# Bore cladding weld head with fixture

## Who needs it
Contract repair shops rebuild worn bores in forged steel blocks. The blocks weigh over a tonne and can't be turned. Hand welding can't reach down the bores.

## Product
A TIG weld head with cold wire feed. Its torch turns inside the bore and lays one unbroken helical bead. A fixture carries the head on the block.

## Work
- Two bores per block, leaning 30° from upright in opposite directions, open into the flat top face through one mouth
- Bore diameter 38 to 45 mm; cladding to 500 mm from the top face, measured along the bore
- Four M12 threads in the top face, on a 194 × 104 mm rectangle around the mouth

## Targets
- Axial travel 864 mm, up to 25 mm/min, with 500 N available
- Rotation up to 2 rpm, with 15 N m available
- Arc length held automatically where the bore is 1 mm off centre
- 0.8 mm wire at up to 2.5 m/min, from a 200 mm ISO 544 spool
- Weld current 200 A; cooling water up to 6 bar
- Torch freed by hand along the bore with no more than 100 N on the control; it must then stay where it is left
- At most 1.9 m above the block while working
- At most 100 kg with fixture and full spool, for the shop hoist

## Surroundings
- Heat, spatter and a high-frequency arc starter; frame and motors stay off weld potential
- The customer's welding supply provides 24 V motor power, water, argon and the stop circuit

## Business
- 12 a year
- A premium tool: reliability comes before price, but repairs must be possible in a plain workshop
- Made by a general machine shop from stock bar and plate; no budget for moulds or dies, and one fitter assembles each head

---

## What the bore asks for

The block stands still, so the torch must turn and travel. At a bead pitch of 4 mm, 500 mm of bore takes 125 turns. Hoses that wind up and unwind are therefore out: water, gas, current and motor leads must all cross a turning joint.

Load cases:
- **Along the rods:** the carriage with wire weighs up to 235 N in this direction.
- **Across the rods:** 235 × tan 30° = 136 N, or 68 N per rod.
- **At the mounting face:** 56 kg acting 1 m out gives 56 × 9.81 × sin 30° × 1 = 275 N m.

## Numbered decisions

**1. Move the whole welding unit on a carriage.** A sliding, turning quill in a fixed headstock would also work. Its hose joints and wire feeder would still have to travel 864 mm behind it, and it would need a long keyed shaft. The carriage keeps spindle, feeder and spool at fixed distances. The electrode goes from 71 mm behind the mounting face to 807 mm ahead, so the head lifts off with the torch inside it.

**2. Use a gable fixture.** A single wedge would have to be unbolted and turned for the second bore. The gable has a machined seat on each slope, and only the head moves across. A 145 mm pilot centres it and four M8 screws on a 124 mm square hold it: 275 / (2 × 0.124) = about 1,100 N per screw. A 25.4 mm laminate plate and bushes round the four M12 screws, on the block's 194 × 104 mm pattern, insulate the gable from the block.

**3. Build the spine as a T.** A 19 mm aluminium base plate with windows has a second moment of about 49,000 mm⁴ at a window. A drilled rib, 12.7 × 44.5 mm, raises this to about 306,000 mm⁴ if both bend together. A screw in each of the rib's 23 webs ties them.

**4. Guide on two 19.05 mm rods, 192 mm apart.** With clamped ends and a 1,385 mm span, FL³/192EI gives 0.7 mm of sag. A 12 mm rod would sag about 4.4 mm, more than the rack teeth are deep. Four ball bushings carry the housing and two plain bushes steady the tray. An acetal saddle, shimmed to 0.1 mm, rides on the rack and stops the sag from opening the mesh.

**5. Drive travel by rack and pinion.** A lead screw would need a split nut for hand release, and the sagging carriage would load it sideways. The module 1 rack lies on the spine. The gearmotor gives 7 N m; at the pinion's 12 mm radius that is 583 N against the 500 N asked. A 2.5 mm aluminium pin shears at about 10 N m, below the gearbox's 11 N m peak.

**6. Free the travel by dropping the pinion.** The motor hangs on a rocker whose pivot lies on the rack's pitch line, so thrust doesn't turn it. A 250 N spring presses the pinion home with 250 × 146 / 112 = 326 N. Tooth separation at the pin's breaking load is 850 × tan 20° = 309 N. An eccentric lowers the pinion by about 3.1 mm, past the 2 mm of tooth engagement. The encoder has its own pinion, so position survives. A balancer set between 150 and 250 N bears the carriage, and a rod clamp parks it.

**7. Pass everything through a hollow spindle.** Its 25 mm bore takes three hoses, the wire conduit and a motor lead.
- Two 100 A brushes on a copper drum carry the weld current.
- A brass union with five O-rings passes water, return and gas, with a vented drain between water and gas.
- A six-way slip ring feeds the arc gap motor.

The motor's 13 N m through 50 and 62 teeth gives 16.1 N m.

**8. Move the torch radially to hold the arc.** The torch is a 19.05 mm copper tube in insulating sleeves. Its spread weight alone bends it by wL⁴/8EI = 0.6 mm (11 N/m × sin 30°, 764 mm), a large share of a 2 mm arc. A slide with 16 mm of stroke corrects this each turn. A 1 mm offset at 2 rpm needs 0.21 mm/s; the drive gives 4.5 mm/s. Its M6 × 1 screw holds without power.

**9. Push the wire from the carriage.** Two grooved rolls are driven together. A 100 N spring loads each idler with 100 × 33 / 32 = 103 N. Liners insulate the wire, and the feeder stands on laminate because the wire touches the work. A metal body and pinion would pass the wire's potential on to the feed motor, so the body is laminate and the pinion acetal. At the motor's 1 N m each roll takes 1,000 / 10.5 / 2 = 48 N from the pinion, or 48 / (6.5 × 1 × 0.33) = 22 MPa in its teeth, about a third of acetal's yield. The hold of the pinion's set screw at that torque is to be tested.

## Making twelve a year

- **Frame, tray, housings and brackets:** 6061-T6 bar and plate, sawn and milled. Pockets have cutter-sized corners.
- **Fixture:** five plates, welded first; underside, roof faces, pilots and threads are cut afterwards, because welding moves them.
- **Spindle, drum, union and pins:** turned, with related seats cut in one chucking where possible.
- **Gears and rack:** cut from bar or laminate; the feed rolls are hardened and ground.
- **Insulators:** machined from laminate or acetal.
- **Bought:** gearmotors, encoder, bearings, bushings, slip ring, brushes, balancer, switches, seals, hose fittings, ceramics and screws.

## Hoses and leads

The hose bundle and control cable run over a sheave to a clamp on the carriage. The hoses continue to the union. The control cable ends in a 26-way plug, and a filter board shares it out. Glands lead to the travel motor, encoder, switches and feeder.

## Assembly and service

1. Weld and machine the gable; bolt it to the block.
2. Join base, rib, rack and front plate.
3. Build the drive block, with rocker and encoder, under the tray.
4. Press the front bearing onto the spindle. Put rear bearing, slip ring and spindle gear into the housing, then warm it to 50 °C so that the front bearing slides in without force through its balls.
5. Fit drum, union rotor, rotation motor, middle housing, brushes, union body and top housing.
6. Join housing and tray; add travel motor, bushings, slide, feeder and spool holder.
7. Bring the carriage to the rack from the side; fit the saddle, rear plate, rods and gantry.
8. Braze the torch, plug it in, mount the head and leak-test.

The torch comes out after two set screws are loosened. Shear pins, brushes and wire nozzle are replaceable.

## Check against the brief

- **Travel 864 mm:** met by hand and, by estimate, under power. The limit switches cut the drive an estimated 3 to 5 mm before each hard stop, or 7 mm if they lose the rack as its end passes their middle. Stops 864 mm apart would leave too little, so they stand 878 mm apart: 878 − 2 × 7 = 864 mm. The powered travel is to be measured; if short, the switches must sit closer together.
- **Bore 38 to 45 mm:** met; the torch is 23.2 mm across its bands, and at a 2 mm arc the slide stands at 19 − 20 = −1 mm to 22.5 − 20 = 2.5 mm of its ±8 mm.
- **Depth 500 mm:** met; 807 − 211 mm of stand-off leaves 596 mm on the axis.
- **500 N and 25 mm/min:** 583 N at the pinion by rating; the saddle's friction and any error in the balancer's setting come off that, so the net thrust is to be tested. The speed takes 25 / (24π) × 9,400 = 3,117 rpm, to be checked against the motor's data.
- **15 N m and 2 rpm:** 16.1 N m by rating, but gears, seals and brushes take part of the 1.1 N m in hand; to be tested, as is the motor's speed of 2 × 62 / 50 × 1,200 = 2,976 rpm under load.
- **Arc length:** 2.5 + 1 + 0.6 = 4.1 mm of the 8 mm each way and 0.21 of 4.5 mm/s suffice; control to be tested.
- **Wire 2.5 m/min:** 192°/s by rating on 25 mm rolls gives 192 / 360 × 25π × 60 = 2,513 mm/min, only 0.5% in hand; loaded speed and grip to be tested.
- **200 A and 6 bar:** brushes are rated for exactly 200 A together; heating and seals to be tested.
- **Hand release:** about 40 N estimated at a friction coefficient of 0.1; to be tested. Staying put is missed: the carriage gets 40 N lighter as the spool empties, against about 136 × 0.1 = 14 N of friction on the rods, so the balancer must be reset or the rod clamp closed. With the balancer unhooked, the carriage runs down with 235 N. The clamp must close by itself before the pinion leaves the rack and hold 2 × 235 = 470 N, because the rods are oiled. While the clutch is open, it may let go only as long as a hand holds it off, with no more than 100 N on either control; to be tried with a full and an empty spool, and with the balancer unhooked.
- **Height 1.9 m:** met; the spool reaches about 1.68 m at the rear stop.
- **Mass 100 kg:** the budget is 73 kg, but a piece-by-piece estimate is about 82 kg. Still inside the limit; weigh the first unit.
- **Isolation from weld potential:** the frame and all motors are insulated; to be tested with the arc starter. The narrowest gap at the feed motor is between its screws and the rolls' gears, which take the wire's potential. With flush heads it would be 0.2 mm; sunk 3 mm, they leave 3 + 0.2 = 3.2 mm, as much as the laminate under the feeder.
- **Heat and spatter:** not shown. A 40 mm alumina tube keeps the laminate sleeve back from the arc; the sleeve's temperature must be worked out and spatter tried.
- **Supply and stop:** drawn for the customer's 24 V, water and argon; that its stop button cuts weld current, amplifiers and brake output is to be tested.
- **Reliability, repair, one fitter:** not shown; seal and brush life must be worked out, and repair and assembly tried by one fitter.
- **Price:** not costed.

Weak spots: the spring holds the pinion in mesh with only about 5% in hand at the shear load. The pinion's teeth then see roughly 850 / (11 × 1 × 0.34) = 230 MPa, near the yield of soft stainless bar, so the pin's breaking load needs a test. Before release, the spring must be made stronger and the pinion cut from steel of higher yield. The balancer must be reset for another lean and unhooked for level work.

The model that follows doesn't have the self-closing rod clamp yet, only one closed by hand. The clamp's spring, its hand release and its link to the clutch must be worked out before release.

design.py (build123d, millimetres) builds the pieces and their assembly, and ends with product, the parts list, where each made piece names the folder of its shop programs. Its other words: bodies: what moves as one, the first standing still; joins: how the copies of a body hold; joints: a tree, each at 0 in the pose drawn; stops: copies that meet at the end of a range; couples: gears, screws, belts and cables; followers: pushed along until they touch; springs: their two ends; cables: drawn only; order: each copy with the way it comes from, and how far; show: about six seconds of the product at work; stands: false if it is held, hung or bolted down; mounted: what a wall, door or bench holds; yearly: how many are made in a year; spec: the ratings, loads, sizes and flows of such a product; drives: what moves each axis; tools: tool points with their payload. Part 1 of 4:

FILE: design.py
"""Bore cladding weld head (GTAW, cold wire), 864 mm travel, on its 30 degree gable fixture.

Head datum: x along the rods from the front plate's face, z away from the spine, the spindle on y = z = 0.
Carriage datum: the same axes, from the front face of the housing.
"""
import math

from build123d import *


INCH = 25.4
PX, MX, PY, MY, PZ, MZ = (Vector(v) for v in ((1, 0, 0), (-1, 0, 0), (0, 1, 0), (0, -1, 0), (0, 0, 1), (0, 0, -1)))
SIDES = (1, -1)
CUT = Mode.SUBTRACT
LEAD_IN, TIGHT = 0.5, 0.02  # chamfer of a seat; how far under size a dowel's press hole is reamed
# metric screws: pitch, clearance hole, counterbore, head diameter, hexagon key
METRIC = {2: (0.4, 2.4, 4.4, 3.8, 1.5), 3: (0.5, 3.4, 6.2, 5.5, 2.5), 4: (0.7, 4.5, 8, 7, 3), 5: (0.8, 5.5, 9.5, 8.5, 4), 6: (1, 6.6, 11, 10, 5),
          8: (1.25, 9, 14.5, 13, 6), 10: (1.5, 11, 17.5, 16, 8), 12: (1.75, 13.5, 20, 18, 10)}

# ---- workpiece and fixture
LEAN = 30
SIN, COS, TAN = (f(math.radians(LEAN)) for f in (math.sin, math.cos, math.tan))
WORK_H, WORK_Y = 580, (-150, 260)
WORK_BORE = 44
FIX_HALF, FIX_D, FIX_HOLE = 8 * INCH, 10.75 * INCH, 184
PAD_T, FIX_BASE_T, ROOF_T, POST_T, POST_X = INCH, 1.75 * INCH, 1.75 * INCH, 1.625 * INCH, 139
APEX = PAD_T + FIX_BASE_T + ROOF_T / COS + FIX_HALF * TAN  # ridge above the workpiece; the eaves meet the base
ROOF_AXIS = 111                     # from the ridge down the slope to the bore axis
POST_H = APEX - ROOF_T / COS - POST_X * TAN - PAD_T - FIX_BASE_T
FIX_BOLTS = [(x, y) for x in (-97, 97) for y in (-52, 52)]  # a key reaches them straight through the pilot bores
FIX_BUSH_D, FIX_BUSH_FLANGE, FIX_BUSH_T, FIX_BUSH_Z = 16, 27, 3, FIX_BASE_T - 18  # the bolts' insulating bushes
PURGE_X, PURGE_Z = 175, 22
PURGE_Y, PURGE_SLOPE, PURGE_L = 28, 10, 92  # the purge gas leaves into the opening
PILOT_D, PILOT_H, RING_BORE, HEAD_BOLT = 145, 4, 132, 62

# ---- frame
AXIS_H = 6.25 * INCH
BASE_T, BASE_HALF = 0.75 * INCH, 3.5 * INCH
BASE_Z = BASE_T - AXIS_H            # top of the base plate
END_T, EAR_T, REAR_X = INCH, 45, 1430
SPAN = REAR_X - END_T
RIB_T, RIB_H = INCH / 2, 1.75 * INCH
RIB_Z = BASE_Z + RIB_H
RIB_HOLE, RIB_PITCH, RIB_FIRST, RIB_HOLES, RIB_HOLE_Z = 30, 55.8, 53, 24, 21
WINDOW, WINDOW_Y, WINDOW_FIRST, WINDOWS = (125, 46), 45, 109, 8
RIB_SCREWS = [RIB_FIRST + RIB_PITCH * (k + 0.5) for k in range(RIB_HOLES - 1)]  # one in each web, so that rib and base bend as one beam
BAR_SCREWS = [RIB_FIRST + RIB_PITCH * (k + 0.5) for k in range(1, 18, 4)]
BASE_SCREWS, RIB_END_Z = (-75, -25, 25, 75), 36
RACK_S, RACK_X, RACK_TEETH, RACK_M = INCH / 2, 110, 320, 1
RACK_L = RACK_TEETH * math.pi * RACK_M
RACK_SCREWS, RACK_SCREW_Z, STOP_SCREWS = [75 + 180 * k for k in range(6)], 7.5, (14, 46)
STOP_L, STOP_T = 60, 3.04
ROD_D, ROD_Y, ROD_L = 0.75 * INCH, 96, REAR_X + EAR_T
EAR_Y, EAR_TOP, EAR_LOW, GUSSET_Y, SLIT = 118, 21, -36, 72, 2.5
CLAMP_Y, CLAMP_X = 111.5, (11, 34)
COLLAR_W = 15
LUG_Y, LUG_TOP, U_FLOOR = 84, 60, -76
ARM_W, ARM_T, GANTRY_TOP, ARM_SCREWS, ARM_HEADS = 1.5 * INCH, 0.75 * INCH, 320, (32, 50), 6
GANTRY_X = EAR_T - ARM_W / 2        # behind the rear plate's inner face
SHEAVE_Z, SHEAVE_Y, SHEAVE_D, SHEAVE_ROOT, SHEAVE_W, AXLE_D, AXLE_BAR = 228, -66, 132, 80, 30, 12, 0.625 * INCH
# A spring balancer beside the sheave bears the carriage, which weighs 195 to 235 N along the rods as the spool empties. It is set to suit the lean, and unhooked for level work.
BALANCER_W, BALANCER_SCREWS, ROPE_OUT, ROPE_D = 48, (-40, 40), (-70, -24, 38), 2

# ---- carriage
CARRIAGE_X, TRAVEL = 426, 878       # between the hard stops; the limit switches leave at least 864 under power
HOUSE_L, HOUSE_HALF, TRAY_Z, TRAY_T, TRAY_L = 137, 55, -57, INCH / 2, 618
TRAY_LOW = TRAY_Z - TRAY_T
SEAM_1, SEAM_2, HOUSE_TOP, TOP_HALF, SPIGOT_TOP, WALL = 64, 115, 177, 42, 125, 4
END_WALL = 26
HOUSE_FEET = [(x, y) for x in (13, HOUSE_L - 13) for y in (-18, 18)]
HOUSE_DOWELS, HOUSE_DOWEL_DEPTH = [(13, 36), (HOUSE_L - 13, 36)], 13
DOWEL_SLOT_RUN, DOWEL_SLOT_W = 2, 6.02  # the front dowel places the housing; the rear one, in a slot along their line, only squares it
SEAM_X, SEAM_Y, LEDGE_T, TOP_SCREW_Z = (15, HOUSE_L / 2, HOUSE_L - 15), 51, 4, 120
BLOCK_AF, BLOCK_NOSE, BLOCK_FOOT, FOOT_FACE, FOOT_SCREWS = 52, 48, 26, -10, [(x, z) for x in (7, 19) for z in (-31, 31)]
BLOCK_GROOVE, BLOCK_GROOVE_AF = (-3.5, -0.5), 48  # the seam between nose and foot
BUSH_D, BUSH_L, BUSH_CAP_T, BUSH_CAP_SCREW, BUSH_LOCKS = 1.25 * INCH, 41.3, 4, 20.5, (-36, -18)
TUBE_D, TUBE_WALL, TUBE_SEAT, OIL_X = 1.75 * INCH, 3.2, 6, 7
TUBE_L = HOUSE_L - 2 * (BLOCK_FOOT - TUBE_SEAT) - 0.4
STEADY_X, STEADY_W, STEADY_T, STEADY_BUSH, STEADY_BUSH_L = 425, 24, INCH / 2, INCH, 30
STEADY_SCREWS = {1: (323, 375), -1: (372, 425)}
STEADY_FOOT = HOUSE_HALF + STEADY_T - ROD_Y
LOCK_X, LOCK_W, LOCK_HALF, LOCK_SCREW_Y, LOCK_FEET = -30, 14, 14, 15, (-6, 6)  # rod lock, ahead of the near steady and clear of the insulated feed motor
FRONT_STOP = EAR_T + BLOCK_NOSE + BUSH_CAP_T - CARRIAGE_X
HOSE_ARM, HOSE_ARM_W, HOSE_ARM_T, EYE_X = (58, 274), 1.25 * INCH, INCH / 2, 97
HOSE_ARM_SCREWS = [(EYE_X + x, y) for x in (-26, 26) for y in (-9, 9)]
HOSE_X, HOSE_Z, HOSE_HALF, HOSE_SCREWS = 302, (165, 218), 27, [(y, z) for y in (-22, 22) for z in (178, 208)]
BUNDLE_D, BUNDLE_Y, CONTROL_D, CONTROL_Y, HOSE_GRIP = 18, -8, 12.5, 10, 0.7
HOSE_CAP_T, ROPE_EYE = 16, (2.5, 208)  # the balancer's eye
SOCKET_Z, SOCKET_SCREW, GLANDS = 148, 13.5, [(-28, 141), (-28, 159), (28, 159), (28, 141)]
EARTH_SCREWS = [(26, 140), (26, 162)]  # in the front wall; they take the earth tags inside
DEPTH_STOP = (28, 102)  # a screw as long as the job needs meets the fixture's roof; the short one drawn meets nothing
BOARD_HOLES, BOARD_SIZE, BOARD_T, STANDOFF_H = [(x, y) for x in (-56, 56) for y in (-22, 22)], (121, 54), 1.6, 6
BOARD_PLUGS = {"control": (-46, 0), "power": (-32, 0), "travel": (45, -12), "rotation": (33, 0), "arc gap": (21, 14), "wire": (45, 13), "encoder": (21, -15), "limits": (6, 19)}

# ---- travel drive
PINION_TEETH, PINION_W, PINION_L, PINION_BORE = 24, 11, 17, 10
PINION_HUB, SHEAR_PIN_D, SHEAR_PIN_Z = 18, 2.5, 14  # the pin parts at 10 N m, or 850 N on the rack, before gearbox or teeth give
PINION_Z = RIB_Z + RACK_M - RACK_M * PINION_TEETH / 2
PINION_Y = -7.5
MOTOR_X, ENCODER_X, ENCODER_Y, ENCODER_D = 122, 74, -37, 36
PIVOT_X, PIVOT_Z = 10, RIB_Z + RACK_M  # on the rack's pitch line, so that the thrust doesn't turn the rocker
CLUTCH_X, CLUTCH_Z, CLUTCH_SWING = 50, -81, 170
# The spring holds the rocker up against the eccentric, which stands at the top when shut and at its lower dead centre when open; its friction and the wave washer keep it there.
# The eccentric has room above it, so that the lever shuts on teeth that meet tip on tip, and the pinion drops in as soon as it turns.
ECCENTRIC, ECCENTRIC_D, ECCENTRIC_ANGLE, CLUTCH_BUSH_D, CLUTCH_BUSH_BORE, CLUTCH_BUSH_L = 0.6, 8, 90, 12, 10.03, 8
ROCKER_EYE_X = CLUTCH_X - 0.4  # the eye swings rearward as it drops, so it starts ahead of the shaft and the eccentric doesn't wedge in it
ROCKER_SPRING_X, ROCKER_SPRING_L, ROCKER_SCREW_L, ROCKER_LUG = 156, 40, 60, (18, 16, 10)
ROCKER_Y, ROCKER_T, DRIVE_Y, DRIVE_BOSS_Y = -25, 8, -33.2, -65
DRIVE_SCREWS, DRIVE_SCREW_Y = (7, 34, 88), -44
LEVER_L, LEVER_W, LEVER_T, LEVER_ANGLE, LEVER_STOP_R, LEVER_STOP_D = 38, 7, 8, 228, 13, 4
LEVER_STOP_OFF = math.degrees(math.asin((LEVER_W + LEVER_STOP_D) / 2 / LEVER_STOP_R))
SADDLE_X, SADDLE_Y, SADDLE_GAP = (31, 108), (-18, 44), 0.1
SADDLE_SHIM_T = 0.61  # picked from 0.3 to 1.21 at assembly, to give that gap
SADDLE_SCREWS, SADDLE_HEADS = [(x, 34) for x in (41, 95)], 8
# Two switches under the tray see the rack; at a stop, the rack's end is LIMIT_EARLY past the middle of one, which has lost it by then. The front one is the travel's home.
LIMIT_EARLY, LIMIT_SIZE, LIMIT_SCREWS = 7, (18, 30, 10), [(-5, 16), (5, 16)]  # they lie along the rack
LIMIT_X = (RACK_X - CARRIAGE_X - FRONT_STOP - LIMIT_EARLY, RACK_X + RACK_L - CARRIAGE_X - FRONT_STOP - TRAVEL + LIMIT_EARLY)

# ---- spindle, commutators and union
SPINDLE_D, SPINDLE_BORE, SPINDLE_FLANGE, SPINDLE_NOSE, TAIL_D, TAIL_X = 40, 25, 62, -10, 36, (147, 186)
BEARING_D, BEARING_W, BEARING_X = 62, 12, (1, 124)
LOCK_NUT_X = BEARING_X[1] + BEARING_W
GEAR_M, GEAR_TEETH, MOTOR_GEAR_TEETH, GEAR_X, GEAR_W, GEAR_HUB, GEAR_L, GEAR_SCREW = 1.5, 62, 50, 33, 14, 58, 32, 23
TURN_MOTOR_Z = GEAR_M * (GEAR_TEETH + MOTOR_GEAR_TEETH) / 2
PLATE_X, PLATE_T, PLATE_TOP, PLATE_SCREW_Y = 54, 8, 106, 34
MOTOR_CAP_L, MOTOR_CAP_SCREWS = 29, [(y, 104) for y in (-21, 21)]
SLIP_X, SLIP_SCREW_X, SLIP_LEAD_X, SLIP_NOTCH = 66, 88, 114, (18, 120)
DRUM_D, DRUM_BORE, DRUM_X, GLUE_GAP = 56, 42, (174, 230), 0.06
SLEEVE_COLLAR, SLEEVE_RIB, SLEEVE_LIP, SLEEVE_SCREW_X = 50, 6, 18, 156  # 16 or more of creepage to the drum, inside and out, for the arc starter
ROTOR_D, ROTOR_FLANGE, ROTOR_FLANGE_T, ROTOR_PCD = 25, 48, 7, 40
ROTOR_X = DRUM_X[1] - ROTOR_FLANGE_T
UNION_BUSH_D, UNION_BUSH_L, UNION_BUSH_FLANGE, UNION_BUSH_T, WEEP_W = 28, 6.5, 35, 1.5, 2.5
UNION_BUSH_BORE = ROTOR_D + 0.12  # before it is pressed in
UNION_X, UNION_L, UNION_D, UNION_NOSE, UNION_FLAT, UNION_SIDE = DRUM_X[1] + UNION_BUSH_T, 70.5, 60, (42, 4.5), 22, 25
PORT_PITCH, PORT_FIRST, PASSAGE_R, TORQUE_PIN_R, SEAL_RING_T, NUT_Z, NUT_L, BOOT_L = 12, 250, 7.5, 22.5, 1, 5, 17, 24
TAIL_TOP, NUT_MOUTH = UNION_FLAT + 30, (0, 0, NUT_Z + NUT_L - 1)
PORTS = [PORT_FIRST + PORT_PITCH * k for k in range(4)]  # water in, water out with the weld current, drain, gas
SEALS = [PORT_FIRST + PORT_PITCH * (k - 0.5) for k in range(5)]
PASSAGES = {0: PORTS[0], 120: PORTS[3], 240: PORTS[1]}   # angle in the rotor: its port
DRAINS, DRAIN_SEAT = (UNION_X + UNION_BUSH_L + WEEP_W / 2, PORTS[2]), 6  # what passes a seal drips onto the tray, clear of the brushes
LUG_X, LUG_Z, SENSE_X = (246, 262), 11, 280
SUPPORT_X, SUPPORT_T, SUPPORT_SCREW_Y = UNION_X + UNION_L + UNION_BUSH_T + 0.5, INCH / 2, 25
BRUSH_BOX_L, BRUSH_BOX_HALF, BRUSH_BOX_TOP, BRUSH_BOX_SCREW = 98, 36, 50, 28
HOLDER_X, HOLDER_L, HOLDER_H, HOLDER_CAP_T, BRUSH_D, BRUSH_PITCH, BRUSH_TOP = 202, 62, 28, 5, 25, 28, 62
HOLDER_SCREWS = [(x, y) for x in (-24.5, 24.5) for y in (-17.5, 17.5)]
CONDUIT_X, LINER_LAP = ROTOR_X + 20, 25  # rear end of the wire's conduit; how far the turning liner reaches into the fixed one

# ---- arc gap slide and torch
FACE_D, FACE_X, FACE_T, FACE_PCD = 130, -20, 18, 50
STROKE, SLIDE_X, SLIDE_HALF, SLIDE_H, SLIDE_END_T = 16, (-53, -21), 32, 30, 12
SLIDE_END_Z = SLIDE_H + STROKE / 2
AVC_ROD_X, AVC_ROD_Y, AVC_ROD_D, SLIDE_END_SCREW = -33, 22, 8, 9
AVC_BUSH_D, AVC_BUSH_L = 15, 24  # slit ball bushes; a set screw closes each until the torch has no play
AVC_X, AVC_Y, AVC_MOTOR_D, AVC_MOTOR_Z, AVC_PITCH, AVC_NUT_H, AVC_MOUNT_FRONT = -36, -48, 16, 4, 1, 12, -11
AVC_MOUNT_SCREWS = [AVC_Y + s * 11.5 for s in SIDES]
LEAD_WAY, AVC_PLUG_Z = 208, -28
HOLDER_FEET, TORCH_HOLDER_HALF = [(y, z) for y in (-27.5, 27.5) for z in (-25, 25)], 23.5
TORCH_X, TORCH_GRIP, ROOT_D, ROOT_L, ROOT_WEB, ROOT_SET = -104, 26, 28, 36, 16, (8, 20)
TORCH_SOCKET_D, TORCH_SOCKET_WEB, TORCH_PORT_R, CROSS_Z, STUB_SEAT = 38, 20, 10, -10.5, (5.6, 1.4)
CONDUCTOR_D, CONDUCTOR_WALL, TORCH_D, STIFFENER_L, SLIP, SLEEVE_SLIP = 0.75 * INCH, 1.6, 22, 140, 0.1, 0.35  # the gaps for braze, and for glue on drawn tube
BAND_Z, BAND_W = (246, 486), 5
# this torch clads bores of 34 to 50
TIP_X, TIP_L, TIP_SPIGOT, TIP_FLAT, ELECTRODE_X, ELECTRODE_D, ELECTRODE_R, ARC = 752, 60, 6, 7, 48, 2.4, 18, 2
LINE_D, LINE_R, LINE_STUB, GALLERY_D, GALLERY_L, BARRIER_L = 4, 4.6, 8, 5, 42, 40
WIRE_LINE, GAS_LINE, WATER_LINE, RETURN_LINE = (LINE_R, 0), (0, LINE_R), (-LINE_R, 0), (0, -LINE_R)
FLUID_LINES = (WATER_LINE, GAS_LINE, RETURN_LINE)
ELECTRODE_L, ELECTRODE_SET = 27, -6
NOZZLE_D, NOZZLE_L, NOZZLE_ANGLE, WIRE_LEAD = 4, 22, 25, 3  # the wire meets the pool WIRE_LEAD ahead of the electrode
NOZZLE_WAY = Vector(math.sin(math.radians(NOZZLE_ANGLE)), 0, math.cos(math.radians(NOZZLE_ANGLE)))
POOL = Vector(ELECTRODE_R + ARC, 0, ELECTRODE_X - WIRE_LEAD)
KNEE = POOL - NOZZLE_WAY * (POOL.X - LINE_R) / NOZZLE_WAY.X
NOZZLE_SET = KNEE + NOZZLE_WAY * 3.5  # a set screw holds the nozzle, which wears

# ---- wire feeder and spool
FEEDER_X, FEEDER_Y, FEEDER_HALF, FEED_MOTOR_Y = 411, (12, 24), 60, 18
FEED_SINK = 3                       # the feed motor's screws are sunk this deep, away from the rolls' gears, which are live
FEEDER_FOOT_T = INCH / 8  # the wire touches the work, so the feeder stands on laminate
WIRE_D, ROLL_D, ROLL_X, ROLL_TEETH, FEED_TEETH, FEED_M, IDLER_D = 0.8, 25, 20, 36, 21, 1, 22
FEED_MOTOR_Z = -ROLL_D / 2 - math.sqrt((FEED_M * (ROLL_TEETH + FEED_TEETH) / 2) ** 2 - ROLL_X ** 2)
IDLER_Z = (IDLER_D + WIRE_D) / 2
FEED_PIVOT, FEED_LEVER_Y, FEED_LEVER_T, TENSION_X, TENSION_Z, TENSION_L = (52, 20), -4.5, 9.5, 21, 53, 14
GUIDE_X, GUIDE_L, GUIDE_D, FEEDER_SCREWS = (42, 58), 30, 6, (-50, 50)
SPOOL_X, SPOOL_Z, SPOOL_D, SPOOL_W, SPOOL_BORE, COIL_D = 586, 95, 200, 55, 50.5, 170  # D200 spool, ISO 544
SPOOL_ARM_Y, SPOOL_ARM_T, SPOOL_SLOT_X, SPOOL_ARM_SCREWS = 33, 0.375 * INCH, 20, (-18, -4)
SPOOL_POST_Y = SPOOL_ARM_Y + SPOOL_ARM_T
SPOOL_POST_FEET = (-62, 0)
HUB_D, HUB_END, HUB_FLOOR, BRAKE_L, SPOOL_COLLAR_W = SPOOL_BORE - 0.3, -48, -11, 24, 24
DRIVE_HOLE_R, DRIVE_HOLE_D, DRIVE_PIN_D = 44.5, 10, 9  # bore and drive hole are the least of ISO 544


# ================================================================ features
def block(x, y, z, mode=Mode.ADD):
    """A box between two values on each axis."""
    with Locations(tuple(sum(r) / 2 for r in (x, y, z))):
        Box(*(abs(r[1] - r[0]) for r in (x, y, z)), mode=mode)


def outline(points):
    """A flat face through points (a, b), or (a, b, corner radius)."""
    face = Face(Wire.make_polygon([p[:2] for p in points]))
    for p in points:
        if len(p) > 2:
            face = face.fillet_2d(p[2], [face.vertices().sort_by_distance((*p[:2], 0))[0]])
    return face


def oblong(a, b, radius):
    """Corner points of a rectangle with round corners."""
    return [(a[0], b[0], radius), (a[1], b[0], radius), (a[1], b[1], radius), (a[0], b[1], radius)]


def both_sides(half):
    """Half an outline, and its mirror image in the first coordinate."""
    return half + [(-p[0], *p[1:]) for p in reversed(half) if p[0]]


def prism(axis, shape, span, mode=Mode.ADD):
    """Extrudes an outline along X (y, z), Y (x, z) or Z (x, y) over span."""
    plane = {"X": Plane.YZ.offset(min(span)), "Y": Plane.XZ.offset(-max(span)), "Z": Plane.XY.offset(min(span))}[axis]
    face = outline(shape) if isinstance(shape, list) else shape
    extrude(plane * face, abs(span[1] - span[0]), dir=plane.z_dir, mode=mode)


def disc(a, b, d):
    return Face(Wire.make_circle(d / 2, Plane((a, b, 0))))


def turned(points):
    """Revolves a section (diameter, z), or (diameter, z, chamfer), about Z."""
    corners, section = [Vector(p[0] / 2, p[1]) for p in points], []
    for k, p in enumerate(points):
        near = (corners[k - 1], corners[(k + 1) % len(points)])
        section += [corners[k] + (n - corners[k]).normalized() * p[2] for n in near] if len(p) > 2 else [corners[k]]
    revolve(Plane.XZ * Face(Wire.make_polygon(section)), Axis.Z)


def ring(outer, inner, z0, z1, edge=0.0):
    """A plain ring or rod along Z, its edges broken by edge."""
    out = (edge,) if edge else ()
    bore = out if inner else ()
    turned([(inner, z0, *bore), (outer, z0, *out), (outer, z1, *out), (inner, z1, *bore)])


def make_holes(kind, points, along, d, depth, through, head=0.0):
    """Holes that enter at points and run along a direction; for screws, d is the thread."""
    pitch, free, counterbore = METRIC.get(d, (0, 0, 0))[:3]
    point = lambda size, s: [(size, s), (0, s + (0 if through else 0.3 * size))]
    section = {"clear": ([(counterbore, 0), (counterbore, head), (free, head)] if head else [(free, 0)]) + point(free, depth),
               "sink": [(2.24 * d, 0), (free, (2.24 * d - free) / 2)] + point(free, depth),
               "tap": [(d, 0)] + (point(d, depth) if through else [(d, depth), (d - pitch, depth)] + point(d - pitch, depth + 2 * pitch)),
               "bore": [(d + 2 * LEAD_IN, 0), (d, LEAD_IN)] + (point(d, depth) if d < 7 else [(d, depth), (0, depth)]),
               "flat": [(d, 0), (d, depth), (0, depth)],
               "eased": [(d + 2 * LEAD_IN, 0), (d, LEAD_IN)] + point(d, depth),
               "funnel": [(head, 0), (d, (head - d) / 2 / math.tan(math.radians(30)))] + point(d, depth),
               "drill": [(d, 0)] + point(d, depth)}[kind]
    tool = Solid.revolve(Face(Wire.make_polygon([(size / 2, 0, s) for size, s in [(0, 0)] + section])), 360, Axis.Z)
    add([Plane(p, z_dir=along) * tool for p in points], mode=CUT)


def clearance(points, along, thread, wall, head=0.0):
    make_holes("clear", points, along, thread, wall, True, head)


def countersunk(points, along, thread, wall):
    make_holes("sink", points, along, thread, wall, True)


def tapped(points, along, thread, depth, through=False):
    make_holes("tap", points, along, thread, depth, through)


def bored(points, along, d, depth, through=False):
    """A reamed or bored H7 seat with a lead-in."""
    make_holes("bore", points, along, d, depth, through)


def recessed(points, along, d, depth, through=False):
    """A round, flat-bottomed opening that fits nothing."""
    make_holes("flat", points, along, d, depth, through)


def drilled(points, along, d, depth, through=True):
    make_holes("drill", points, along, d, depth, through)


def eased(points, along, d, depth, through=True):
    """A drilled hole with a lead-in."""
    make_holes("eased", points, along, d, depth, through)


def funnelled(points, along, d, depth, mouth):
    """A drilled hole with a 60 degree mouth."""
    make_holes("funnel", points, along, d, depth, True, mouth)


def slotted(point, run, width, depth):
    """A close slot along X in an underside, with a lead-in; the centres of its ends are run apart."""
    with BuildSketch(Plane(point)) as slot:
        SlotCenterToCenter(run, width)
    extrude(slot.sketch, depth, mode=CUT)
    with BuildSketch(Plane(point)) as mouth:
        SlotCenterToCenter(run, width + 2 * LEAD_IN)
    extrude(mouth.sketch, LEAD_IN, taper=45, mode=CUT)


def polar(r, angle):
    return r * math.cos(math.radians(angle)), r * math.sin(math.radians(angle))


def circle_of(pcd, count, start=45):
    return [polar(pcd / 2, start + 360 * k / count) for k in range(count)]


def octagon(across):
    return circle_of(across / math.cos(math.pi / 8), 8, 22.5)


def hobbed(module, teeth, z0, z1):
    """Cuts the gaps of a 20 degree involute gear, with a tooth on +X."""
    pitch_r, angle = module * teeth / 2, math.radians(20)
    base, root, outer = pitch_r * math.cos(angle), pitch_r - 1.25 * module, pitch_r + 1.2 * module
    involute = lambda a: math.tan(a) - a
    half = lambda r: math.degrees((math.pi / 2 + 0.08) / teeth - involute(angle) + involute(math.acos(min(base / r, 1))))
    start, middle = max(base, root), 180 / teeth
    radii = [start + (outer - start) * f for f in (0, 0.1, 0.3, 0.6, 1)]
    flanks = [[polar(r, middle + s * half(r)) for r in radii] for s in SIDES]
    feet = [polar(root, middle + s * half(start)) for s in SIDES]
    edges = [Edge.make_spline([Vector(p) for p in f]) for f in flanks] + [Edge.make_line(flanks[0][-1], flanks[1][-1]), Edge.make_line(*feet)]
    edges += [Edge.make_line(foot, f[0]) for foot, f in zip(feet, flanks) if base > root]
    gap = Solid.extrude(Pos(0, 0, z0) * Face(Wire(edges)), (0, 0, z1 - z0))
    add([Rot(0, 0, 360 * k / teeth) * gap for k in range(teeth)], mode=CUT)


def keyway(width, reach, z0, z1):
    """A broached keyway on +X."""
    block((0, reach), (-width / 2, width / 2), (z0, z1), CUT)


def hexagon(across, z0, z1, mode=Mode.ADD):
    prism("Z", circle_of(across / math.cos(math.pi / 6), 6, 0), (z0, z1), mode)


# ================================================================ fixture
# The gable is one frame, welded from five plates with 8 mm fillets; its underside, roof faces, pilots and threads are cut after welding.
def make_insulating_plate():
    with BuildPart() as plate:
        block((-FIX_HALF, FIX_HALF), (-FIX_D / 2, FIX_D / 2), (0, PAD_T))
        recessed([(0, 0, PAD_T)], MZ, FIX_HOLE, PAD_T, True)
        clearance([(*p, PAD_T) for p in FIX_BOLTS], MZ, 12, PAD_T)
    return plate.part


def make_insulating_bush():
    """Keeps a fixture bolt, which is at the work's potential, off the gable."""
    with BuildPart() as bush:
        turned([(12.5, 0.5 - FIX_BUSH_Z, LEAD_IN), (FIX_BUSH_D, 0.5 - FIX_BUSH_Z, LEAD_IN), (FIX_BUSH_D, 0), (FIX_BUSH_FLANGE, 0), (FIX_BUSH_FLANGE, FIX_BUSH_T, 0.3), (12.5, FIX_BUSH_T, LEAD_IN)])
    return bush.part


def make_fixture_base():
    with BuildPart() as base:
        block((-FIX_HALF, FIX_HALF), (-FIX_D / 2, FIX_D / 2), (0, FIX_BASE_T))
        recessed([(0, 0, FIX_BASE_T)], MZ, FIX_HOLE, FIX_BASE_T, True)
        recessed([(*p, FIX_BASE_T) for p in FIX_BOLTS], MZ, FIX_BUSH_FLANGE + 1, FIX_BASE_T - FIX_BUSH_Z)
        recessed([(*p, FIX_BASE_T) for p in FIX_BOLTS], MZ, FIX_BUSH_D + 0.3, FIX_BASE_T, True)
        x, z = polar(PURGE_L, 180 - PURGE_SLOPE)
        drilled([(PURGE_X + x, PURGE_Y, PURGE_Z + z)], -Vector(x, 0, z).normalized(), 8, PURGE_L, False)
        drilled([(PURGE_X, FIX_D / 2, PURGE_Z)], MY, 8, FIX_D / 2 - PURGE_Y, False)
        tapped([(PURGE_X, FIX_D / 2, PURGE_Z)], MY, 10, 13)
    return base.part


def make_fixture_post():
    with BuildPart() as post:
        prism("Y", [(-POST_T / 2, 0), (POST_T / 2, 0), *((x, POST_H - x * TAN) for x in (POST_T / 2, -POST_T / 2))], (-FIX_D / 2, FIX_D / 2))
    return post.part


def make_fixture_roof():
    run, shift = FIX_HALF / COS, ROOF_T * TAN
    with BuildPart() as roof:
        prism("Y", [(0, 0), (run, 0), (run + shift, -ROOF_T), (shift, -ROOF_T)], (-FIX_D / 2, FIX_D / 2))
        recessed([(ROOF_AXIS, 0, 0)], MZ, PILOT_D + 0.1, ROOF_T, True)
        tapped([(ROOF_AXIS + s * HEAD_BOLT, t * HEAD_BOLT, 0) for s in SIDES for t in SIDES], MZ, 8, 18)
    return roof.part


# ================================================================ frame
def make_base_plate():
    with BuildPart() as base:
        block((0, SPAN), (-BASE_HALF, BASE_HALF), (-BASE_T, 0))
        with BuildSketch():
            with Locations((WINDOW_FIRST + 3 * RIB_PITCH * (WINDOWS - 1) / 2, 0)):
                with GridLocations(3 * RIB_PITCH, 2 * WINDOW_Y, WINDOWS, 2):
                    RectangleRounded(*WINDOW, 12)
        extrude(amount=-BASE_T, mode=CUT)
        clearance([(x, 0, -BASE_T) for x in RIB_SCREWS], PZ, 5, BASE_T, 5.5)
        for x, along in ((0, PX), (SPAN, MX)):
            tapped([(x, y, -BASE_T / 2) for y in BASE_SCREWS], along, 6, 15)
            bored([(x, 0, -BASE_T / 2)], along, 6 - TIGHT, 13)
    return base.part


def make_rib():
    with BuildPart() as rib:
        block((0, SPAN), (-RIB_T / 2, RIB_T / 2), (0, RIB_H))
        recessed([(RIB_FIRST + RIB_PITCH * k, RIB_T / 2, RIB_HOLE_Z) for k in range(RIB_HOLES)], MY, RIB_HOLE, RIB_T, True)
        tapped([(x, 0, 0) for x in RIB_SCREWS], PZ, 5, 14)
        tapped([(x, 0, RIB_H) for x in BAR_SCREWS], MZ, 4, 10)
        for x, along in ((0, PX), (SPAN, MX)):
            tapped([(x, 0, RIB_END_Z)], along, 6, 15)
    return rib.part


def make_rack_bar():
    with BuildPart() as bar:
        block((0, RACK_L), (-RACK_S / 2, RACK_S / 2), (0, RACK_S))
        clearance([(x + END_T - RACK_X, 0, RACK_S) for x in BAR_SCREWS], MZ, 4, RACK_S, 4.5)
        clearance([(x, RACK_S / 2, RACK_SCREW_Z) for x in RACK_SCREWS], MY, 4, RACK_S, 4.5)
    return bar.part


def rack_teeth(count):
    """Cuts the gaps of a 20 degree rack into the underside; the bar begins with half a tooth."""
    half = lambda z: math.pi * RACK_M / 4 + 0.04 + (RACK_M - z) * math.tan(math.radians(20))
    gap = Solid.extrude(Plane.XZ.offset(-RACK_S) * outline(both_sides([(half(-0.2), -0.2), (half(2.25 * RACK_M), 2.25 * RACK_M)])), (0, -2 * RACK_S, 0))
    add([Pos((k + 0.5) * math.pi * RACK_M, 0, 0) * gap for k in range(count)], mode=CUT)


def make_rack():
    with BuildPart() as rack:
        block((0, RACK_L), (-RACK_S / 2, RACK_S / 2), (0, RACK_S))
        tapped([(x, RACK_S / 2, RACK_SCREW_Z) for x in RACK_SCREWS], MY, 4, RACK_S, True)
        tapped([(x, -RACK_S / 2, RACK_SCREW_Z) for x in STOP_SCREWS], PY, 3, RACK_S, True)
        rack_teeth(RACK_TEETH)
    return rack.part


def make_rack_end_plate():
    with BuildPart() as plate:
        prism("Z", oblong((0, STOP_L), (0, RACK_S), 1), (0, STOP_T))
        clearance([(x, RACK_SCREW_Z, STOP_T) for x in STOP_SCREWS], MZ, 3, STOP_T)
    return plate.part


def end_plate(top, face):
    """What both end plates share: foot, gussets and the two slit rod clamps. face: the x of the side with the screw heads."""
    ear = [(BASE_HALF, EAR_LOW, 7), (EAR_Y, -14), (EAR_Y, EAR_TOP)]
    prism("X", both_sides([(BASE_HALF, -AXIS_H), *ear, *top]), (0, EAR_T))
    block((END_T, EAR_T), (-GUSSET_Y, GUSSET_Y), (-AXIS_H, 100), CUT)
    prism("Y", [(END_T, -AXIS_H), (END_T, BASE_Z), (EAR_T, EAR_LOW - 4), (EAR_T, -AXIS_H)], (-EAR_Y, EAR_Y), CUT)
    for s in SIDES:
        block((0, EAR_T), (s * ROD_Y, s * EAR_Y), (-SLIT / 2, SLIT / 2), CUT)
        clearance([(x, s * CLAMP_Y, EAR_TOP) for x in CLAMP_X], MZ, 6, EAR_TOP)
        tapped([(x, s * CLAMP_Y, 0) for x in CLAMP_X], MZ, 6, 22, True)
    bored([(EAR_T, s * ROD_Y, 0) for s in SIDES], MX, ROD_D, EAR_T, True)
    along = MX if face else PX
    clearance([(face, y, z) for y, z in END_SCREWS], along, 6, END_T, 6.5)
    bored([(END_T, 0, BASE_Z - BASE_T / 2)], MX, 6, END_T, True)


END_SCREWS = [(y, BASE_Z - BASE_T / 2) for y in BASE_SCREWS] + [(0, BASE_Z + RIB_END_Z)]


def make_front_plate():
    with BuildPart() as plate:
        end_plate([(80, EAR_TOP), (80, 54), (56, 82), (22, 91)], 0)
        block((END_T, EAR_T), (-EAR_Y, EAR_Y), (EAR_TOP, 100), CUT)
        prism("X", disc(0, 0, PILOT_D), (-PILOT_H, 0))
        recessed([(END_T, 0, 0)], MX, RING_BORE, END_T + PILOT_H, True)
        clearance([(END_T, s * HEAD_BOLT, t * HEAD_BOLT) for s in SIDES for t in SIDES], MX, 8, END_T)
    return plate.part


def make_rear_plate():
    with BuildPart() as plate:
        end_plate([(LUG_Y, EAR_TOP), (LUG_Y, LUG_TOP), (GUSSET_Y, LUG_TOP), (GUSSET_Y, U_FLOOR, 12)], END_T)
        for s in SIDES:
            tapped([(GANTRY_X, s * LUG_Y, z) for z in ARM_SCREWS], MY * s, 6, LUG_Y - GUSSET_Y, True)
    return plate.part


def make_guide_rod():
    with BuildPart() as rod:
        ring(ROD_D - 0.01, 0, 0, ROD_L, LEAD_IN)  # h6
    return rod.part


def make_stop_collar():
    with BuildPart() as collar:
        ring(34, ROD_D + 0.05, 0, COLLAR_W, LEAD_IN)
        tapped([(-17, 0, COLLAR_W / 2)], PX, 6, 9, True)
    return collar.part


def make_gantry_arm():
    with BuildPart() as arm:
        block((-ARM_W / 2, ARM_W / 2), (0, ARM_T), (0, GANTRY_TOP - EAR_TOP))
        clearance([(x, ARM_T, z - EAR_TOP) for x, z in GANTRY_SCREWS + [(0, SHEAVE_Z + z) for z in BALANCER_SCREWS]], MY, 6, ARM_T, ARM_HEADS)
    return arm.part


GANTRY_SCREWS = [(0, z) for z in (*ARM_SCREWS, SHEAVE_Z)] + [(x, GANTRY_TOP - ARM_T / 2) for x in (-10, 10)]


def make_cross_bar():
    with BuildPart() as bar:
        block((-ARM_W / 2, ARM_W / 2), (-LUG_Y, LUG_Y), (-ARM_T, 0))
        tapped([(0, 0, 0)], MZ, 8, ARM_T, True)
        for s in SIDES:
            tapped([(x, s * LUG_Y, -ARM_T / 2) for x in (-10, 10)], MY * s, 6, 15)
    return bar.part


SHEAVE_L = LUG_Y + SHEAVE_Y + SHEAVE_W / 2 - 0.5


def make_sheave_axle():
    with BuildPart() as axle:
        turned([(0, 0), (AXLE_D - 0.1, 0, LEAD_IN), (AXLE_D - 0.1, SHEAVE_L + 1), (AXLE_BAR, SHEAVE_L + 1), (AXLE_BAR, 2 * LUG_Y, LEAD_IN), (0, 2 * LUG_Y)])
        tapped([(0, 0, 0)], PZ, 6, 15)
        tapped([(0, 0, 2 * LUG_Y)], MZ, 6, 15)
    return axle.part


def make_sheave():
    rim = SHEAVE_L - SHEAVE_W
    with BuildPart() as sheave:
        turned([(AXLE_D, 0, LEAD_IN), (30, 0), (30, rim), (SHEAVE_D, rim, 1), (SHEAVE_D, rim + 4), (SHEAVE_ROOT, rim + 4), (SHEAVE_ROOT, SHEAVE_L - 4),
                (SHEAVE_D, SHEAVE_L - 4), (SHEAVE_D, SHEAVE_L, 1), (AXLE_D, SHEAVE_L, LEAD_IN)])
    return sheave.part


# ================================================================ carriage
FEEDER_FEET = [(FEEDER_X + x, sum(FEEDER_Y) / 2) for x in FEEDER_SCREWS]
TRAY_UNDER = {5: [(SUPPORT_X + SUPPORT_T / 2, s * SUPPORT_SCREW_Y) for s in SIDES] + [(SPOOL_X + x, (SPOOL_POST_Y + HOUSE_HALF) / 2) for x in SPOOL_POST_FEET],
              6: HOUSE_FEET + FEEDER_FEET}  # the feeder's M4 screws sit in insulating bushes
ROCKER_SPRING_Y = ROCKER_Y - ROCKER_LUG[1] / 2


def make_tray():
    with BuildPart() as tray:
        block((0, TRAY_L), (-HOUSE_HALF, HOUSE_HALF), (-TRAY_T, 0))
        for thread, points in TRAY_UNDER.items():
            clearance([(*p, -TRAY_T) for p in points], PZ, thread, TRAY_T, thread + 0.5)
        clearance([(x, DRIVE_SCREW_Y, 0) for x in DRIVE_SCREWS], MZ, 5, TRAY_T, 5.5)
        bored([(*p, 0) for p in HOUSE_DOWELS], MZ, 6 - TIGHT, TRAY_T, True)
        tapped([(*p, -TRAY_T) for p in SADDLE_SCREWS], PZ, 5, TRAY_T, True)
        tapped([(ROCKER_SPRING_X, ROCKER_SPRING_Y, -TRAY_T)], PZ, 6, TRAY_T, True)
        tapped([(limit + x, y - RACK_S, -TRAY_T) for limit in LIMIT_X for y, x in LIMIT_SCREWS], PZ, 3, TRAY_T, True)
        for s in SIDES:
            tapped([(x, s * HOUSE_HALF, -TRAY_T / 2) for x in STEADY_SCREWS[s]], MY * s, 5, 10)
    return tray.part


BLOCK_SCREWS = [(x if front else HOUSE_L - x, z) for front in (True, False) for x, z in FOOT_SCREWS]
BRUSH_BOX_SCREWS = [(s * BRUSH_BOX_SCREW, t * BRUSH_BOX_SCREW) for s in SIDES for t in SIDES]


def make_main_housing():
    back, neck = HOUSE_L - END_WALL, PLATE_X + PLATE_T + 7
    room = [(49.5, END_WALL, 7), (49.5, PLATE_X, 7), (30, PLATE_X), (30, neck - 7), (40, neck - 7, 7), (40, back, 7)]
    with BuildPart() as housing:
        block((0, HOUSE_L), (-HOUSE_HALF, HOUSE_HALF), (TRAY_Z, SEAM_1))
        prism("Z", [(x, y, *r) for y, x, *r in both_sides(room)], (TRAY_Z, SEAM_1), CUT)
        prism("Z", oblong((back - 14, SLIP_NOTCH[1]), (-SLIP_NOTCH[0], SLIP_NOTCH[0]), 7), (15, SEAM_1), CUT)  # to thread the slip ring's lead into the spindle
        for x, along in ((0, PX), (HOUSE_L, MX)):
            bored([(x, 0, 0)], along, BEARING_D - 0.005, BEARING_X[0] + BEARING_W)  # K6
            recessed([(x, 0, 0)], along, 55, END_WALL, True)
        tapped([(*p, TRAY_Z) for p in HOUSE_FEET], PZ, 6, 13)
        bored([(*HOUSE_DOWELS[0], TRAY_Z)], PZ, 6, HOUSE_DOWEL_DEPTH)
        slotted((*HOUSE_DOWELS[1], TRAY_Z), DOWEL_SLOT_RUN, DOWEL_SLOT_W, HOUSE_DOWEL_DEPTH)
        tapped([(x, s * SEAM_Y, SEAM_1) for x in SEAM_X for s in SIDES], MZ, 4, 10)
        tapped([(PLATE_X + PLATE_T / 2, s * PLATE_SCREW_Y, SEAM_1) for s in SIDES], MZ, 4, 10)
        tapped([(HOUSE_L, *p) for p in BRUSH_BOX_SCREWS], MX, 5, 13)
        for s in SIDES:
            tapped([(x, s * HOUSE_HALF, z) for x, z in BLOCK_SCREWS], MY * s, 5, 16)
        clearance([(SLIP_SCREW_X, HOUSE_HALF, 0)], MY, 4, HOUSE_HALF - 40, 4.5)
    return housing.part


def make_middle_housing():
    with BuildPart() as housing:
        prism("X", both_sides([(HOUSE_HALF, SEAM_1), (HOUSE_HALF, SEAM_1 + LEDGE_T), (47, SEAM_1 + LEDGE_T), (47, 79), (TOP_HALF, SEAM_2)]), (0, HOUSE_L))
        prism("Z", oblong((WALL + 0.1, HOUSE_L - WALL - 0.1), (WALL + 0.1 - TOP_HALF, TOP_HALF - WALL - 0.1), 7.5), (SEAM_2, SPIGOT_TOP))
        prism("Z", oblong((10, HOUSE_L - 8), (-40, 40), 7), (SEAM_1, 110), CUT)
        prism("Z", oblong((20, HOUSE_L - 20), (-30, 30), 7), (110, SPIGOT_TOP), CUT)
        prism("X", oblong((-20, 20), (SEAM_1 - 25, TURN_MOTOR_Z + 20), 19), (HOUSE_L - 8, HOUSE_L), CUT)
        clearance([(x, s * SEAM_Y, SEAM_1) for x in SEAM_X for s in SIDES], PZ, 4, LEDGE_T)
        tapped([(HOUSE_L / 2 + x, y, SPIGOT_TOP) for x, y in BOARD_HOLES], MZ, 3, 7.5)
        tapped([(HOUSE_L, *p) for p in MOTOR_CAP_SCREWS], MX, 3, 8, True)
        tapped([(0, *DEPTH_STOP)], PX, 5, 10, True)
        for s in SIDES:
            for x in SEAM_X:
                tapped([(x, s * (TOP_HALF - WALL), TOP_SCREW_Z)], MY * s, 4, 8, x == HOUSE_L / 2)
    return housing.part


SOCKET_SCREWS = [(s * SOCKET_SCREW, SOCKET_Z + t * SOCKET_SCREW) for s in SIDES for t in SIDES]


def make_top_housing():
    with BuildPart() as housing:
        block((0, HOUSE_L), (-TOP_HALF, TOP_HALF), (SEAM_2, HOUSE_TOP))
        prism("Z", oblong((WALL, HOUSE_L - WALL), (WALL - TOP_HALF, TOP_HALF - WALL), 7), (SEAM_2, HOUSE_TOP - 9), CUT)
        tapped([(*p, HOUSE_TOP) for p in HOSE_ARM_SCREWS], MZ, 5, 9, True)
        recessed([(EYE_X, 0, HOUSE_TOP)], MZ, 9, 2)
        recessed([(HOUSE_L, 0, SOCKET_Z)], MX, 26, WALL, True)
        tapped([(HOUSE_L, *p) for p in SOCKET_SCREWS], MX, 3, WALL, True)
        tapped([(HOUSE_L, *p) for p in GLANDS], MX, 10, WALL + 2, True)
        tapped([(0, *p) for p in EARTH_SCREWS], PX, 3, WALL, True)
        for s in SIDES:
            clearance([(x, s * TOP_HALF, TOP_SCREW_Z) for x in SEAM_X], MY * s, 4, WALL)
    return housing.part


def make_motor_cap():
    with BuildPart() as cap:
        prism("Z", oblong((-26, 26), (-23, 26), 3), (0, MOTOR_CAP_L))
        recessed([(0, 0, 0)], PZ, 40, MOTOR_CAP_L - 2.5)
        clearance([(y, z - TURN_MOTOR_Z, MOTOR_CAP_L) for y, z in MOTOR_CAP_SCREWS], MZ, 3, MOTOR_CAP_L, 5.5)
    return cap.part


def make_motor_plate():
    with BuildPart() as plate:
        block((0, PLATE_T), (-38.5, 38.5), (SEAM_1 - TURN_MOTOR_Z, PLATE_TOP - TURN_MOTOR_Z))
        bored([(PLATE_T, 0, 0)], MX, 25, PLATE_T, True)
        countersunk([(0, *p) for p in circle_of(35, 4)], PX, 4, PLATE_T)
        clearance([(PLATE_T / 2, s * PLATE_SCREW_Y, PLATE_TOP - TURN_MOTOR_Z) for s in SIDES], MZ, 4, PLATE_TOP - SEAM_1)
    return plate.part


def make_bush_block():
    half, side = BLOCK_AF / 2, HOUSE_HALF - ROD_Y
    with BuildPart() as sleeve:
        prism("X", octagon(BLOCK_AF), (-BLOCK_NOSE, BLOCK_FOOT))
        prism("X", outline(octagon(BLOCK_AF + 2)) - outline(octagon(BLOCK_GROOVE_AF)), BLOCK_GROOVE, CUT)
        block((0, BLOCK_FOOT), (side, FOOT_FACE), (-37, 37))
        bored([(-BLOCK_NOSE, 0, 0)], PX, BUSH_D, BUSH_L + 0.1)
        bored([(BLOCK_FOOT, 0, 0)], MX, TUBE_D + 0.1, TUBE_SEAT)
        drilled([(BLOCK_FOOT - TUBE_SEAT, 0, 0)], MX, 20.5, BLOCK_FOOT - TUBE_SEAT + BLOCK_NOSE - BUSH_L)
        tapped([(-BLOCK_NOSE, 0, s * BUSH_CAP_SCREW) for s in SIDES], PX, 3, 7.5)
        clearance([(x, FOOT_FACE, z) for x, z in FOOT_SCREWS], MY, 5, FOOT_FACE - side)
        tapped([(x, half, 0) for x in BUSH_LOCKS], MY, 4, half - BUSH_D / 2 + 0.3, True)
        for s in SIDES:  # spare lock holes; the upper ones are plugged
            tapped([(x, 0, s * half) for x in BUSH_LOCKS], MZ * s, 4, half - BUSH_D / 2 + 0.3, True)
        tapped([(OIL_X, half, 0)], MY, 6, half - 9.5, True)
    return sleeve.part


def make_bush_cap():
    with BuildPart() as cap:
        ring(50, ROD_D + 1, 0, BUSH_CAP_T, LEAD_IN)
        countersunk([(s * BUSH_CAP_SCREW, 0, BUSH_CAP_T) for s in SIDES], MZ, 3, BUSH_CAP_T)
    return cap.part


def make_sleeve_tube():
    with BuildPart() as tube:
        ring(TUBE_D, TUBE_D - 2 * TUBE_WALL, 0, TUBE_L)
    return tube.part


def steady_plate(side, points, lock_feet=()):
    with BuildPart() as plate:
        prism("Y", points, (0, STEADY_T))
        clearance([(x - STEADY_X, STEADY_T, TRAY_Z - TRAY_T / 2) for x in STEADY_SCREWS[side]] + [(x, STEADY_T, 0) for x in (-6, 6)]
                  + [(LOCK_X, STEADY_T, z) for z in lock_feet], MY, 5, STEADY_T)
    return plate.part


def make_near_steady_plate():
    return steady_plate(1, [(-113, -72), (-39, -72), (-39, -12, 7), (12, -12), (12, 12), (-77, 12)], LOCK_FEET)


def make_far_steady_plate():
    return steady_plate(-1, [(-65, -74), (12, -74), (12, 12), (-27, 12), (-65, -48)])


def make_steady_ring():
    with BuildPart() as steady:
        with BuildSketch(Plane.YZ) as section:
            Circle(20)
            Rectangle(-STEADY_FOOT, 24, align=(Align.MAX, Align.CENTER))
            fillet([v for v in section.vertices() if STEADY_FOOT < v.X < 0], 7)
        extrude(amount=STEADY_W / 2, both=True)
        bored([(STEADY_W / 2, 0, 0)], MX, STEADY_BUSH, STEADY_W, True)
        tapped([(x, STEADY_FOOT, 0) for x in (-6, 6)], PY, 5, 9)
    return steady.part


def make_rod_lock():
    """A slit clamp with a hand lever: it parks the carriage, and holds it while the balancer is set or unhooked."""
    with BuildPart() as lock:
        prism("X", oblong((STEADY_FOOT, 21), (-LOCK_HALF, LOCK_HALF), 1), (-LOCK_W / 2, LOCK_W / 2))
        block((-LOCK_W, LOCK_W), (0, 21), (-SLIT / 2, SLIT / 2), CUT)
        bored([(LOCK_W / 2, 0, 0)], MX, ROD_D + 0.1, LOCK_W, True)
        clearance([(0, LOCK_SCREW_Y, LOCK_HALF)], MZ, 5, LOCK_HALF)
        tapped([(0, LOCK_SCREW_Y, 0)], MZ, 5, LOCK_HALF, True)
        tapped([(0, STEADY_FOOT, z) for z in LOCK_FEET], PY, 5, 9)
    return lock.part


def make_hose_arm():
    with BuildPart() as arm:
        block((0, HOSE_ARM[1] - HOSE_ARM[0]), (-HOSE_ARM_W / 2, HOSE_ARM_W / 2), (0, HOSE_ARM_T))
        clearance([(x - HOSE_ARM[0], y, HOSE_ARM_T) for x, y in HOSE_ARM_SCREWS], MZ, 5, HOSE_ARM_T, 4)
        tapped([(EYE_X - HOSE_ARM[0], 0, HOSE_ARM_T)], MZ, 8, HOSE_ARM_T, True)
        tapped([(HOSE_ARM[1] - HOSE_ARM[0], y, HOSE_ARM_T / 2) for y in (BUNDLE_Y, CONTROL_Y)], MX, 4, 12.5)
    return arm.part

def clamp_half(x):
    """Half of the hose clamp; its grooves are narrower than the hose bundle and the control cable, so it grips them."""
    block(x, (-HOSE_HALF, HOSE_HALF), HOSE_Z)
    for y, d in ((BUNDLE_Y, BUNDLE_D), (CONTROL_Y, CONTROL_D)):
        prism("Z", disc(0, y, d - HOSE_GRIP), HOSE_Z, CUT)


def make_hose_clamp():
    back = HOSE_ARM[1] - HOSE_X
    with BuildPart() as clamp:
        clamp_half((back, 0))
        tapped([(0, *p) for p in HOSE_SCREWS], MX, 4, 12)
        clearance([(0, y, HOUSE_TOP + HOSE_ARM_T / 2) for y in (BUNDLE_Y, CONTROL_Y)], MX, 4, -back, 14)
    return clamp.part


def make_hose_clamp_cap():
    with BuildPart() as cap:
        clamp_half((0, HOSE_CAP_T))
        clearance([(HOSE_CAP_T, *p) for p in HOSE_SCREWS], MX, 4, HOSE_CAP_T)
        tapped([(HOSE_CAP_T, *ROPE_EYE)], MX, 6, HOSE_CAP_T, True)
    return cap.part


# ================================================================ travel drive
LEVER_STOPS = [(CLUTCH_X + x, CLUTCH_Z + z) for x, z in (polar(LEVER_STOP_R, LEVER_ANGLE + LEVER_STOP_OFF), polar(LEVER_STOP_R, LEVER_ANGLE - CLUTCH_SWING - LEVER_STOP_OFF))]
ENCODER_SCREWS = [(ENCODER_X + x, PINION_Z + z) for x, z in circle_of(28, 3, 30)]
ECCENTRIC_AT = polar(ECCENTRIC, ECCENTRIC_ANGLE)
ROCKER_EYE_Z = CLUTCH_Z + ECCENTRIC_AT[1] + math.sqrt(((CLUTCH_BUSH_BORE - ECCENTRIC_D) / 2) ** 2 - (CLUTCH_X + ECCENTRIC_AT[0] - ROCKER_EYE_X) ** 2)
ROCKER_LUG_Z = TRAY_LOW - ROCKER_SCREW_L + ROCKER_SPRING_L
ROCKER_SWING = math.degrees((ECCENTRIC_AT[1] - polar(ECCENTRIC, ECCENTRIC_ANGLE - CLUTCH_SWING)[1]) / (CLUTCH_X - PIVOT_X))
CLUTCH_FLANGE, CLUTCH_FLANGE_T = 16, 2.1


def make_drive_block():
    with BuildPart() as drive:
        prism("Y", [(0, TRAY_LOW), (0, -106, 4), (30, -106, 7), (52, -128), (97, -128, 4), (97, TRAY_LOW)], (-HOUSE_HALF, DRIVE_Y))
        prism("Y", oblong((33, 66), (-98, -63), 3), (DRIVE_BOSS_Y, -HOUSE_HALF))
        recessed([(ENCODER_X, DRIVE_BOSS_Y, PINION_Z)], PY, ENCODER_D + 0.4, ENCODER_Y - DRIVE_BOSS_Y)
        bored([(ENCODER_X, ENCODER_Y, PINION_Z)], PY, 18, DRIVE_Y - ENCODER_Y, True)
        countersunk([(x, DRIVE_Y, z) for x, z in ENCODER_SCREWS], MY, 3, DRIVE_Y - ENCODER_Y)
        recessed([(CLUTCH_X, DRIVE_Y, CLUTCH_Z)], MY, CLUTCH_FLANGE + 0.5, CLUTCH_FLANGE_T)
        bored([(CLUTCH_X, DRIVE_BOSS_Y, CLUTCH_Z)], PY, CLUTCH_BUSH_D, DRIVE_Y - DRIVE_BOSS_Y, True)
        bored([(PIVOT_X, DRIVE_Y, PIVOT_Z)], MY, 8, 10)
        clearance([(PIVOT_X, -HOUSE_HALF, PIVOT_Z)], PY, 5, DRIVE_Y + HOUSE_HALF - 10)
        bored([(x, DRIVE_BOSS_Y, z) for x, z in LEVER_STOPS], PY, LEVER_STOP_D - TIGHT, 7)
        tapped([(x, DRIVE_SCREW_Y, TRAY_LOW) for x in DRIVE_SCREWS], MZ, 5, 10.5)
    return drive.part


SADDLE_H = TRAY_LOW - SADDLE_SHIM_T - RIB_Z


def make_rack_saddle():
    """Rides on the rack opposite the pinions, so that they stay in mesh when the rods sag."""
    pad, cheek = RACK_S + SADDLE_GAP, RACK_S / 2 + 0.5
    with BuildPart() as saddle:
        prism("X", [(SADDLE_Y[0], SADDLE_H), (SADDLE_Y[0], pad), (cheek, pad), (cheek, 0), (SADDLE_Y[1], 0), (SADDLE_Y[1], SADDLE_H)], SADDLE_X)
        clearance([(*p, 0) for p in SADDLE_SCREWS], PZ, 5, SADDLE_H, SADDLE_HEADS)
    return saddle.part


def make_saddle_shim():
    with BuildPart() as shim:
        prism("Z", oblong(SADDLE_X, SADDLE_Y, 2), (0, SADDLE_SHIM_T))
        clearance([(*p, SADDLE_SHIM_T) for p in SADDLE_SCREWS], MZ, 5, SADDLE_SHIM_T)
    return shim.part


def make_rocker():
    """Drawn in the carriage's x and z."""
    top, waist, foot, lug_top = TRAY_LOW - 1.3, PINION_Z + 8, PINION_Z - 21, ROCKER_LUG_Z + ROCKER_LUG[2]
    lug = [ROCKER_SPRING_X + s * ROCKER_LUG[0] / 2 for s in (-1, 1)]
    with BuildPart() as rocker:
        prism("Y", [(PIVOT_X - 10, PIVOT_Z + 9, 6), (PIVOT_X - 10, PIVOT_Z - 10, 6), (PIVOT_X + 8, PIVOT_Z - 10, 6), (PIVOT_X + 22, waist, 7), (MOTOR_X - 23, waist, 7), (MOTOR_X - 23, foot, 12),
                    (MOTOR_X + 21, foot, 12), (MOTOR_X + 21, ROCKER_LUG_Z, 3), (lug[1], ROCKER_LUG_Z), (lug[1], lug_top), (lug[0] - 4, lug_top, 7), (MOTOR_X, top, 7), (CLUTCH_X - 16, top, 7)], (-ROCKER_T, 0))
        block(lug, (-ROCKER_LUG[1], 0), (ROCKER_LUG_Z, lug_top))
        drilled([(ROCKER_SPRING_X, -ROCKER_LUG[1] / 2, ROCKER_LUG_Z)], PZ, 9.5, ROCKER_LUG[2])
        bored([(ROCKER_EYE_X, 0, ROCKER_EYE_Z)], MY, CLUTCH_BUSH_D, ROCKER_T, True)
        recessed([(PIVOT_X, 0, PIVOT_Z)], MY, 14.5, 2)
        bored([(PIVOT_X, -2, PIVOT_Z)], MY, 8, ROCKER_T - 2, True)
        bored([(MOTOR_X, 0, PINION_Z)], MY, 20, ROCKER_T, True)
        countersunk([(MOTOR_X + x, 0, PINION_Z + z) for x, z in circle_of(32, 4)], MY, 4, ROCKER_T)
    return rocker.part


def make_pivot_pin():
    shank = ROCKER_Y - 1.9 - DRIVE_Y + 10
    with BuildPart() as pin:
        turned([(0, 0), (7.96, 0, LEAD_IN), (7.96, shank), (14, shank), (14, shank + 1.8, 0.3), (0, shank + 1.8)])
        tapped([(0, 0, 0)], PZ, 5, 10)
    return pin.part


CLUTCH_SHAFT_L = DRIVE_Y - DRIVE_BOSS_Y + 0.6 + LEVER_T


def make_clutch_shaft():
    with BuildPart() as shaft:
        turned([(0, -7.5), (CLUTCH_FLANGE, -7.5), (CLUTCH_FLANGE, CLUTCH_FLANGE_T), (9.96, CLUTCH_FLANGE_T), (9.96, CLUTCH_SHAFT_L, LEAD_IN), (0, CLUTCH_SHAFT_L)])
        prism("Z", disc(0, 0, CLUTCH_FLANGE + 2) - disc(*ECCENTRIC_AT, ECCENTRIC_D), (-7.5, 0.2), CUT)
        flat = [polar(r, LEVER_ANGLE + 180 + a) for r, a in ((4.2 / 0.5, -60), (16, -60), (16, 60), (4.2 / 0.5, 60))]
        prism("Z", flat, (CLUTCH_SHAFT_L - LEVER_T, CLUTCH_SHAFT_L), CUT)
    return shaft.part


def make_clutch_lever():
    with BuildPart() as lever:
        with BuildSketch() as sketch:
            Circle(9)
            SlotCenterPoint((LEVER_L / 2 - LEVER_W / 4, 0), (0, 0), LEVER_W)
            fillet([v for v in sketch.vertices() if 0 < v.X < 9], 3.5)
        extrude(amount=LEVER_T)
        bored([(0, 0, LEVER_T)], MZ, 10, LEVER_T, True)
        tapped([(-9, 0, LEVER_T / 2)], PX, 4, 5, True)
    return lever.part
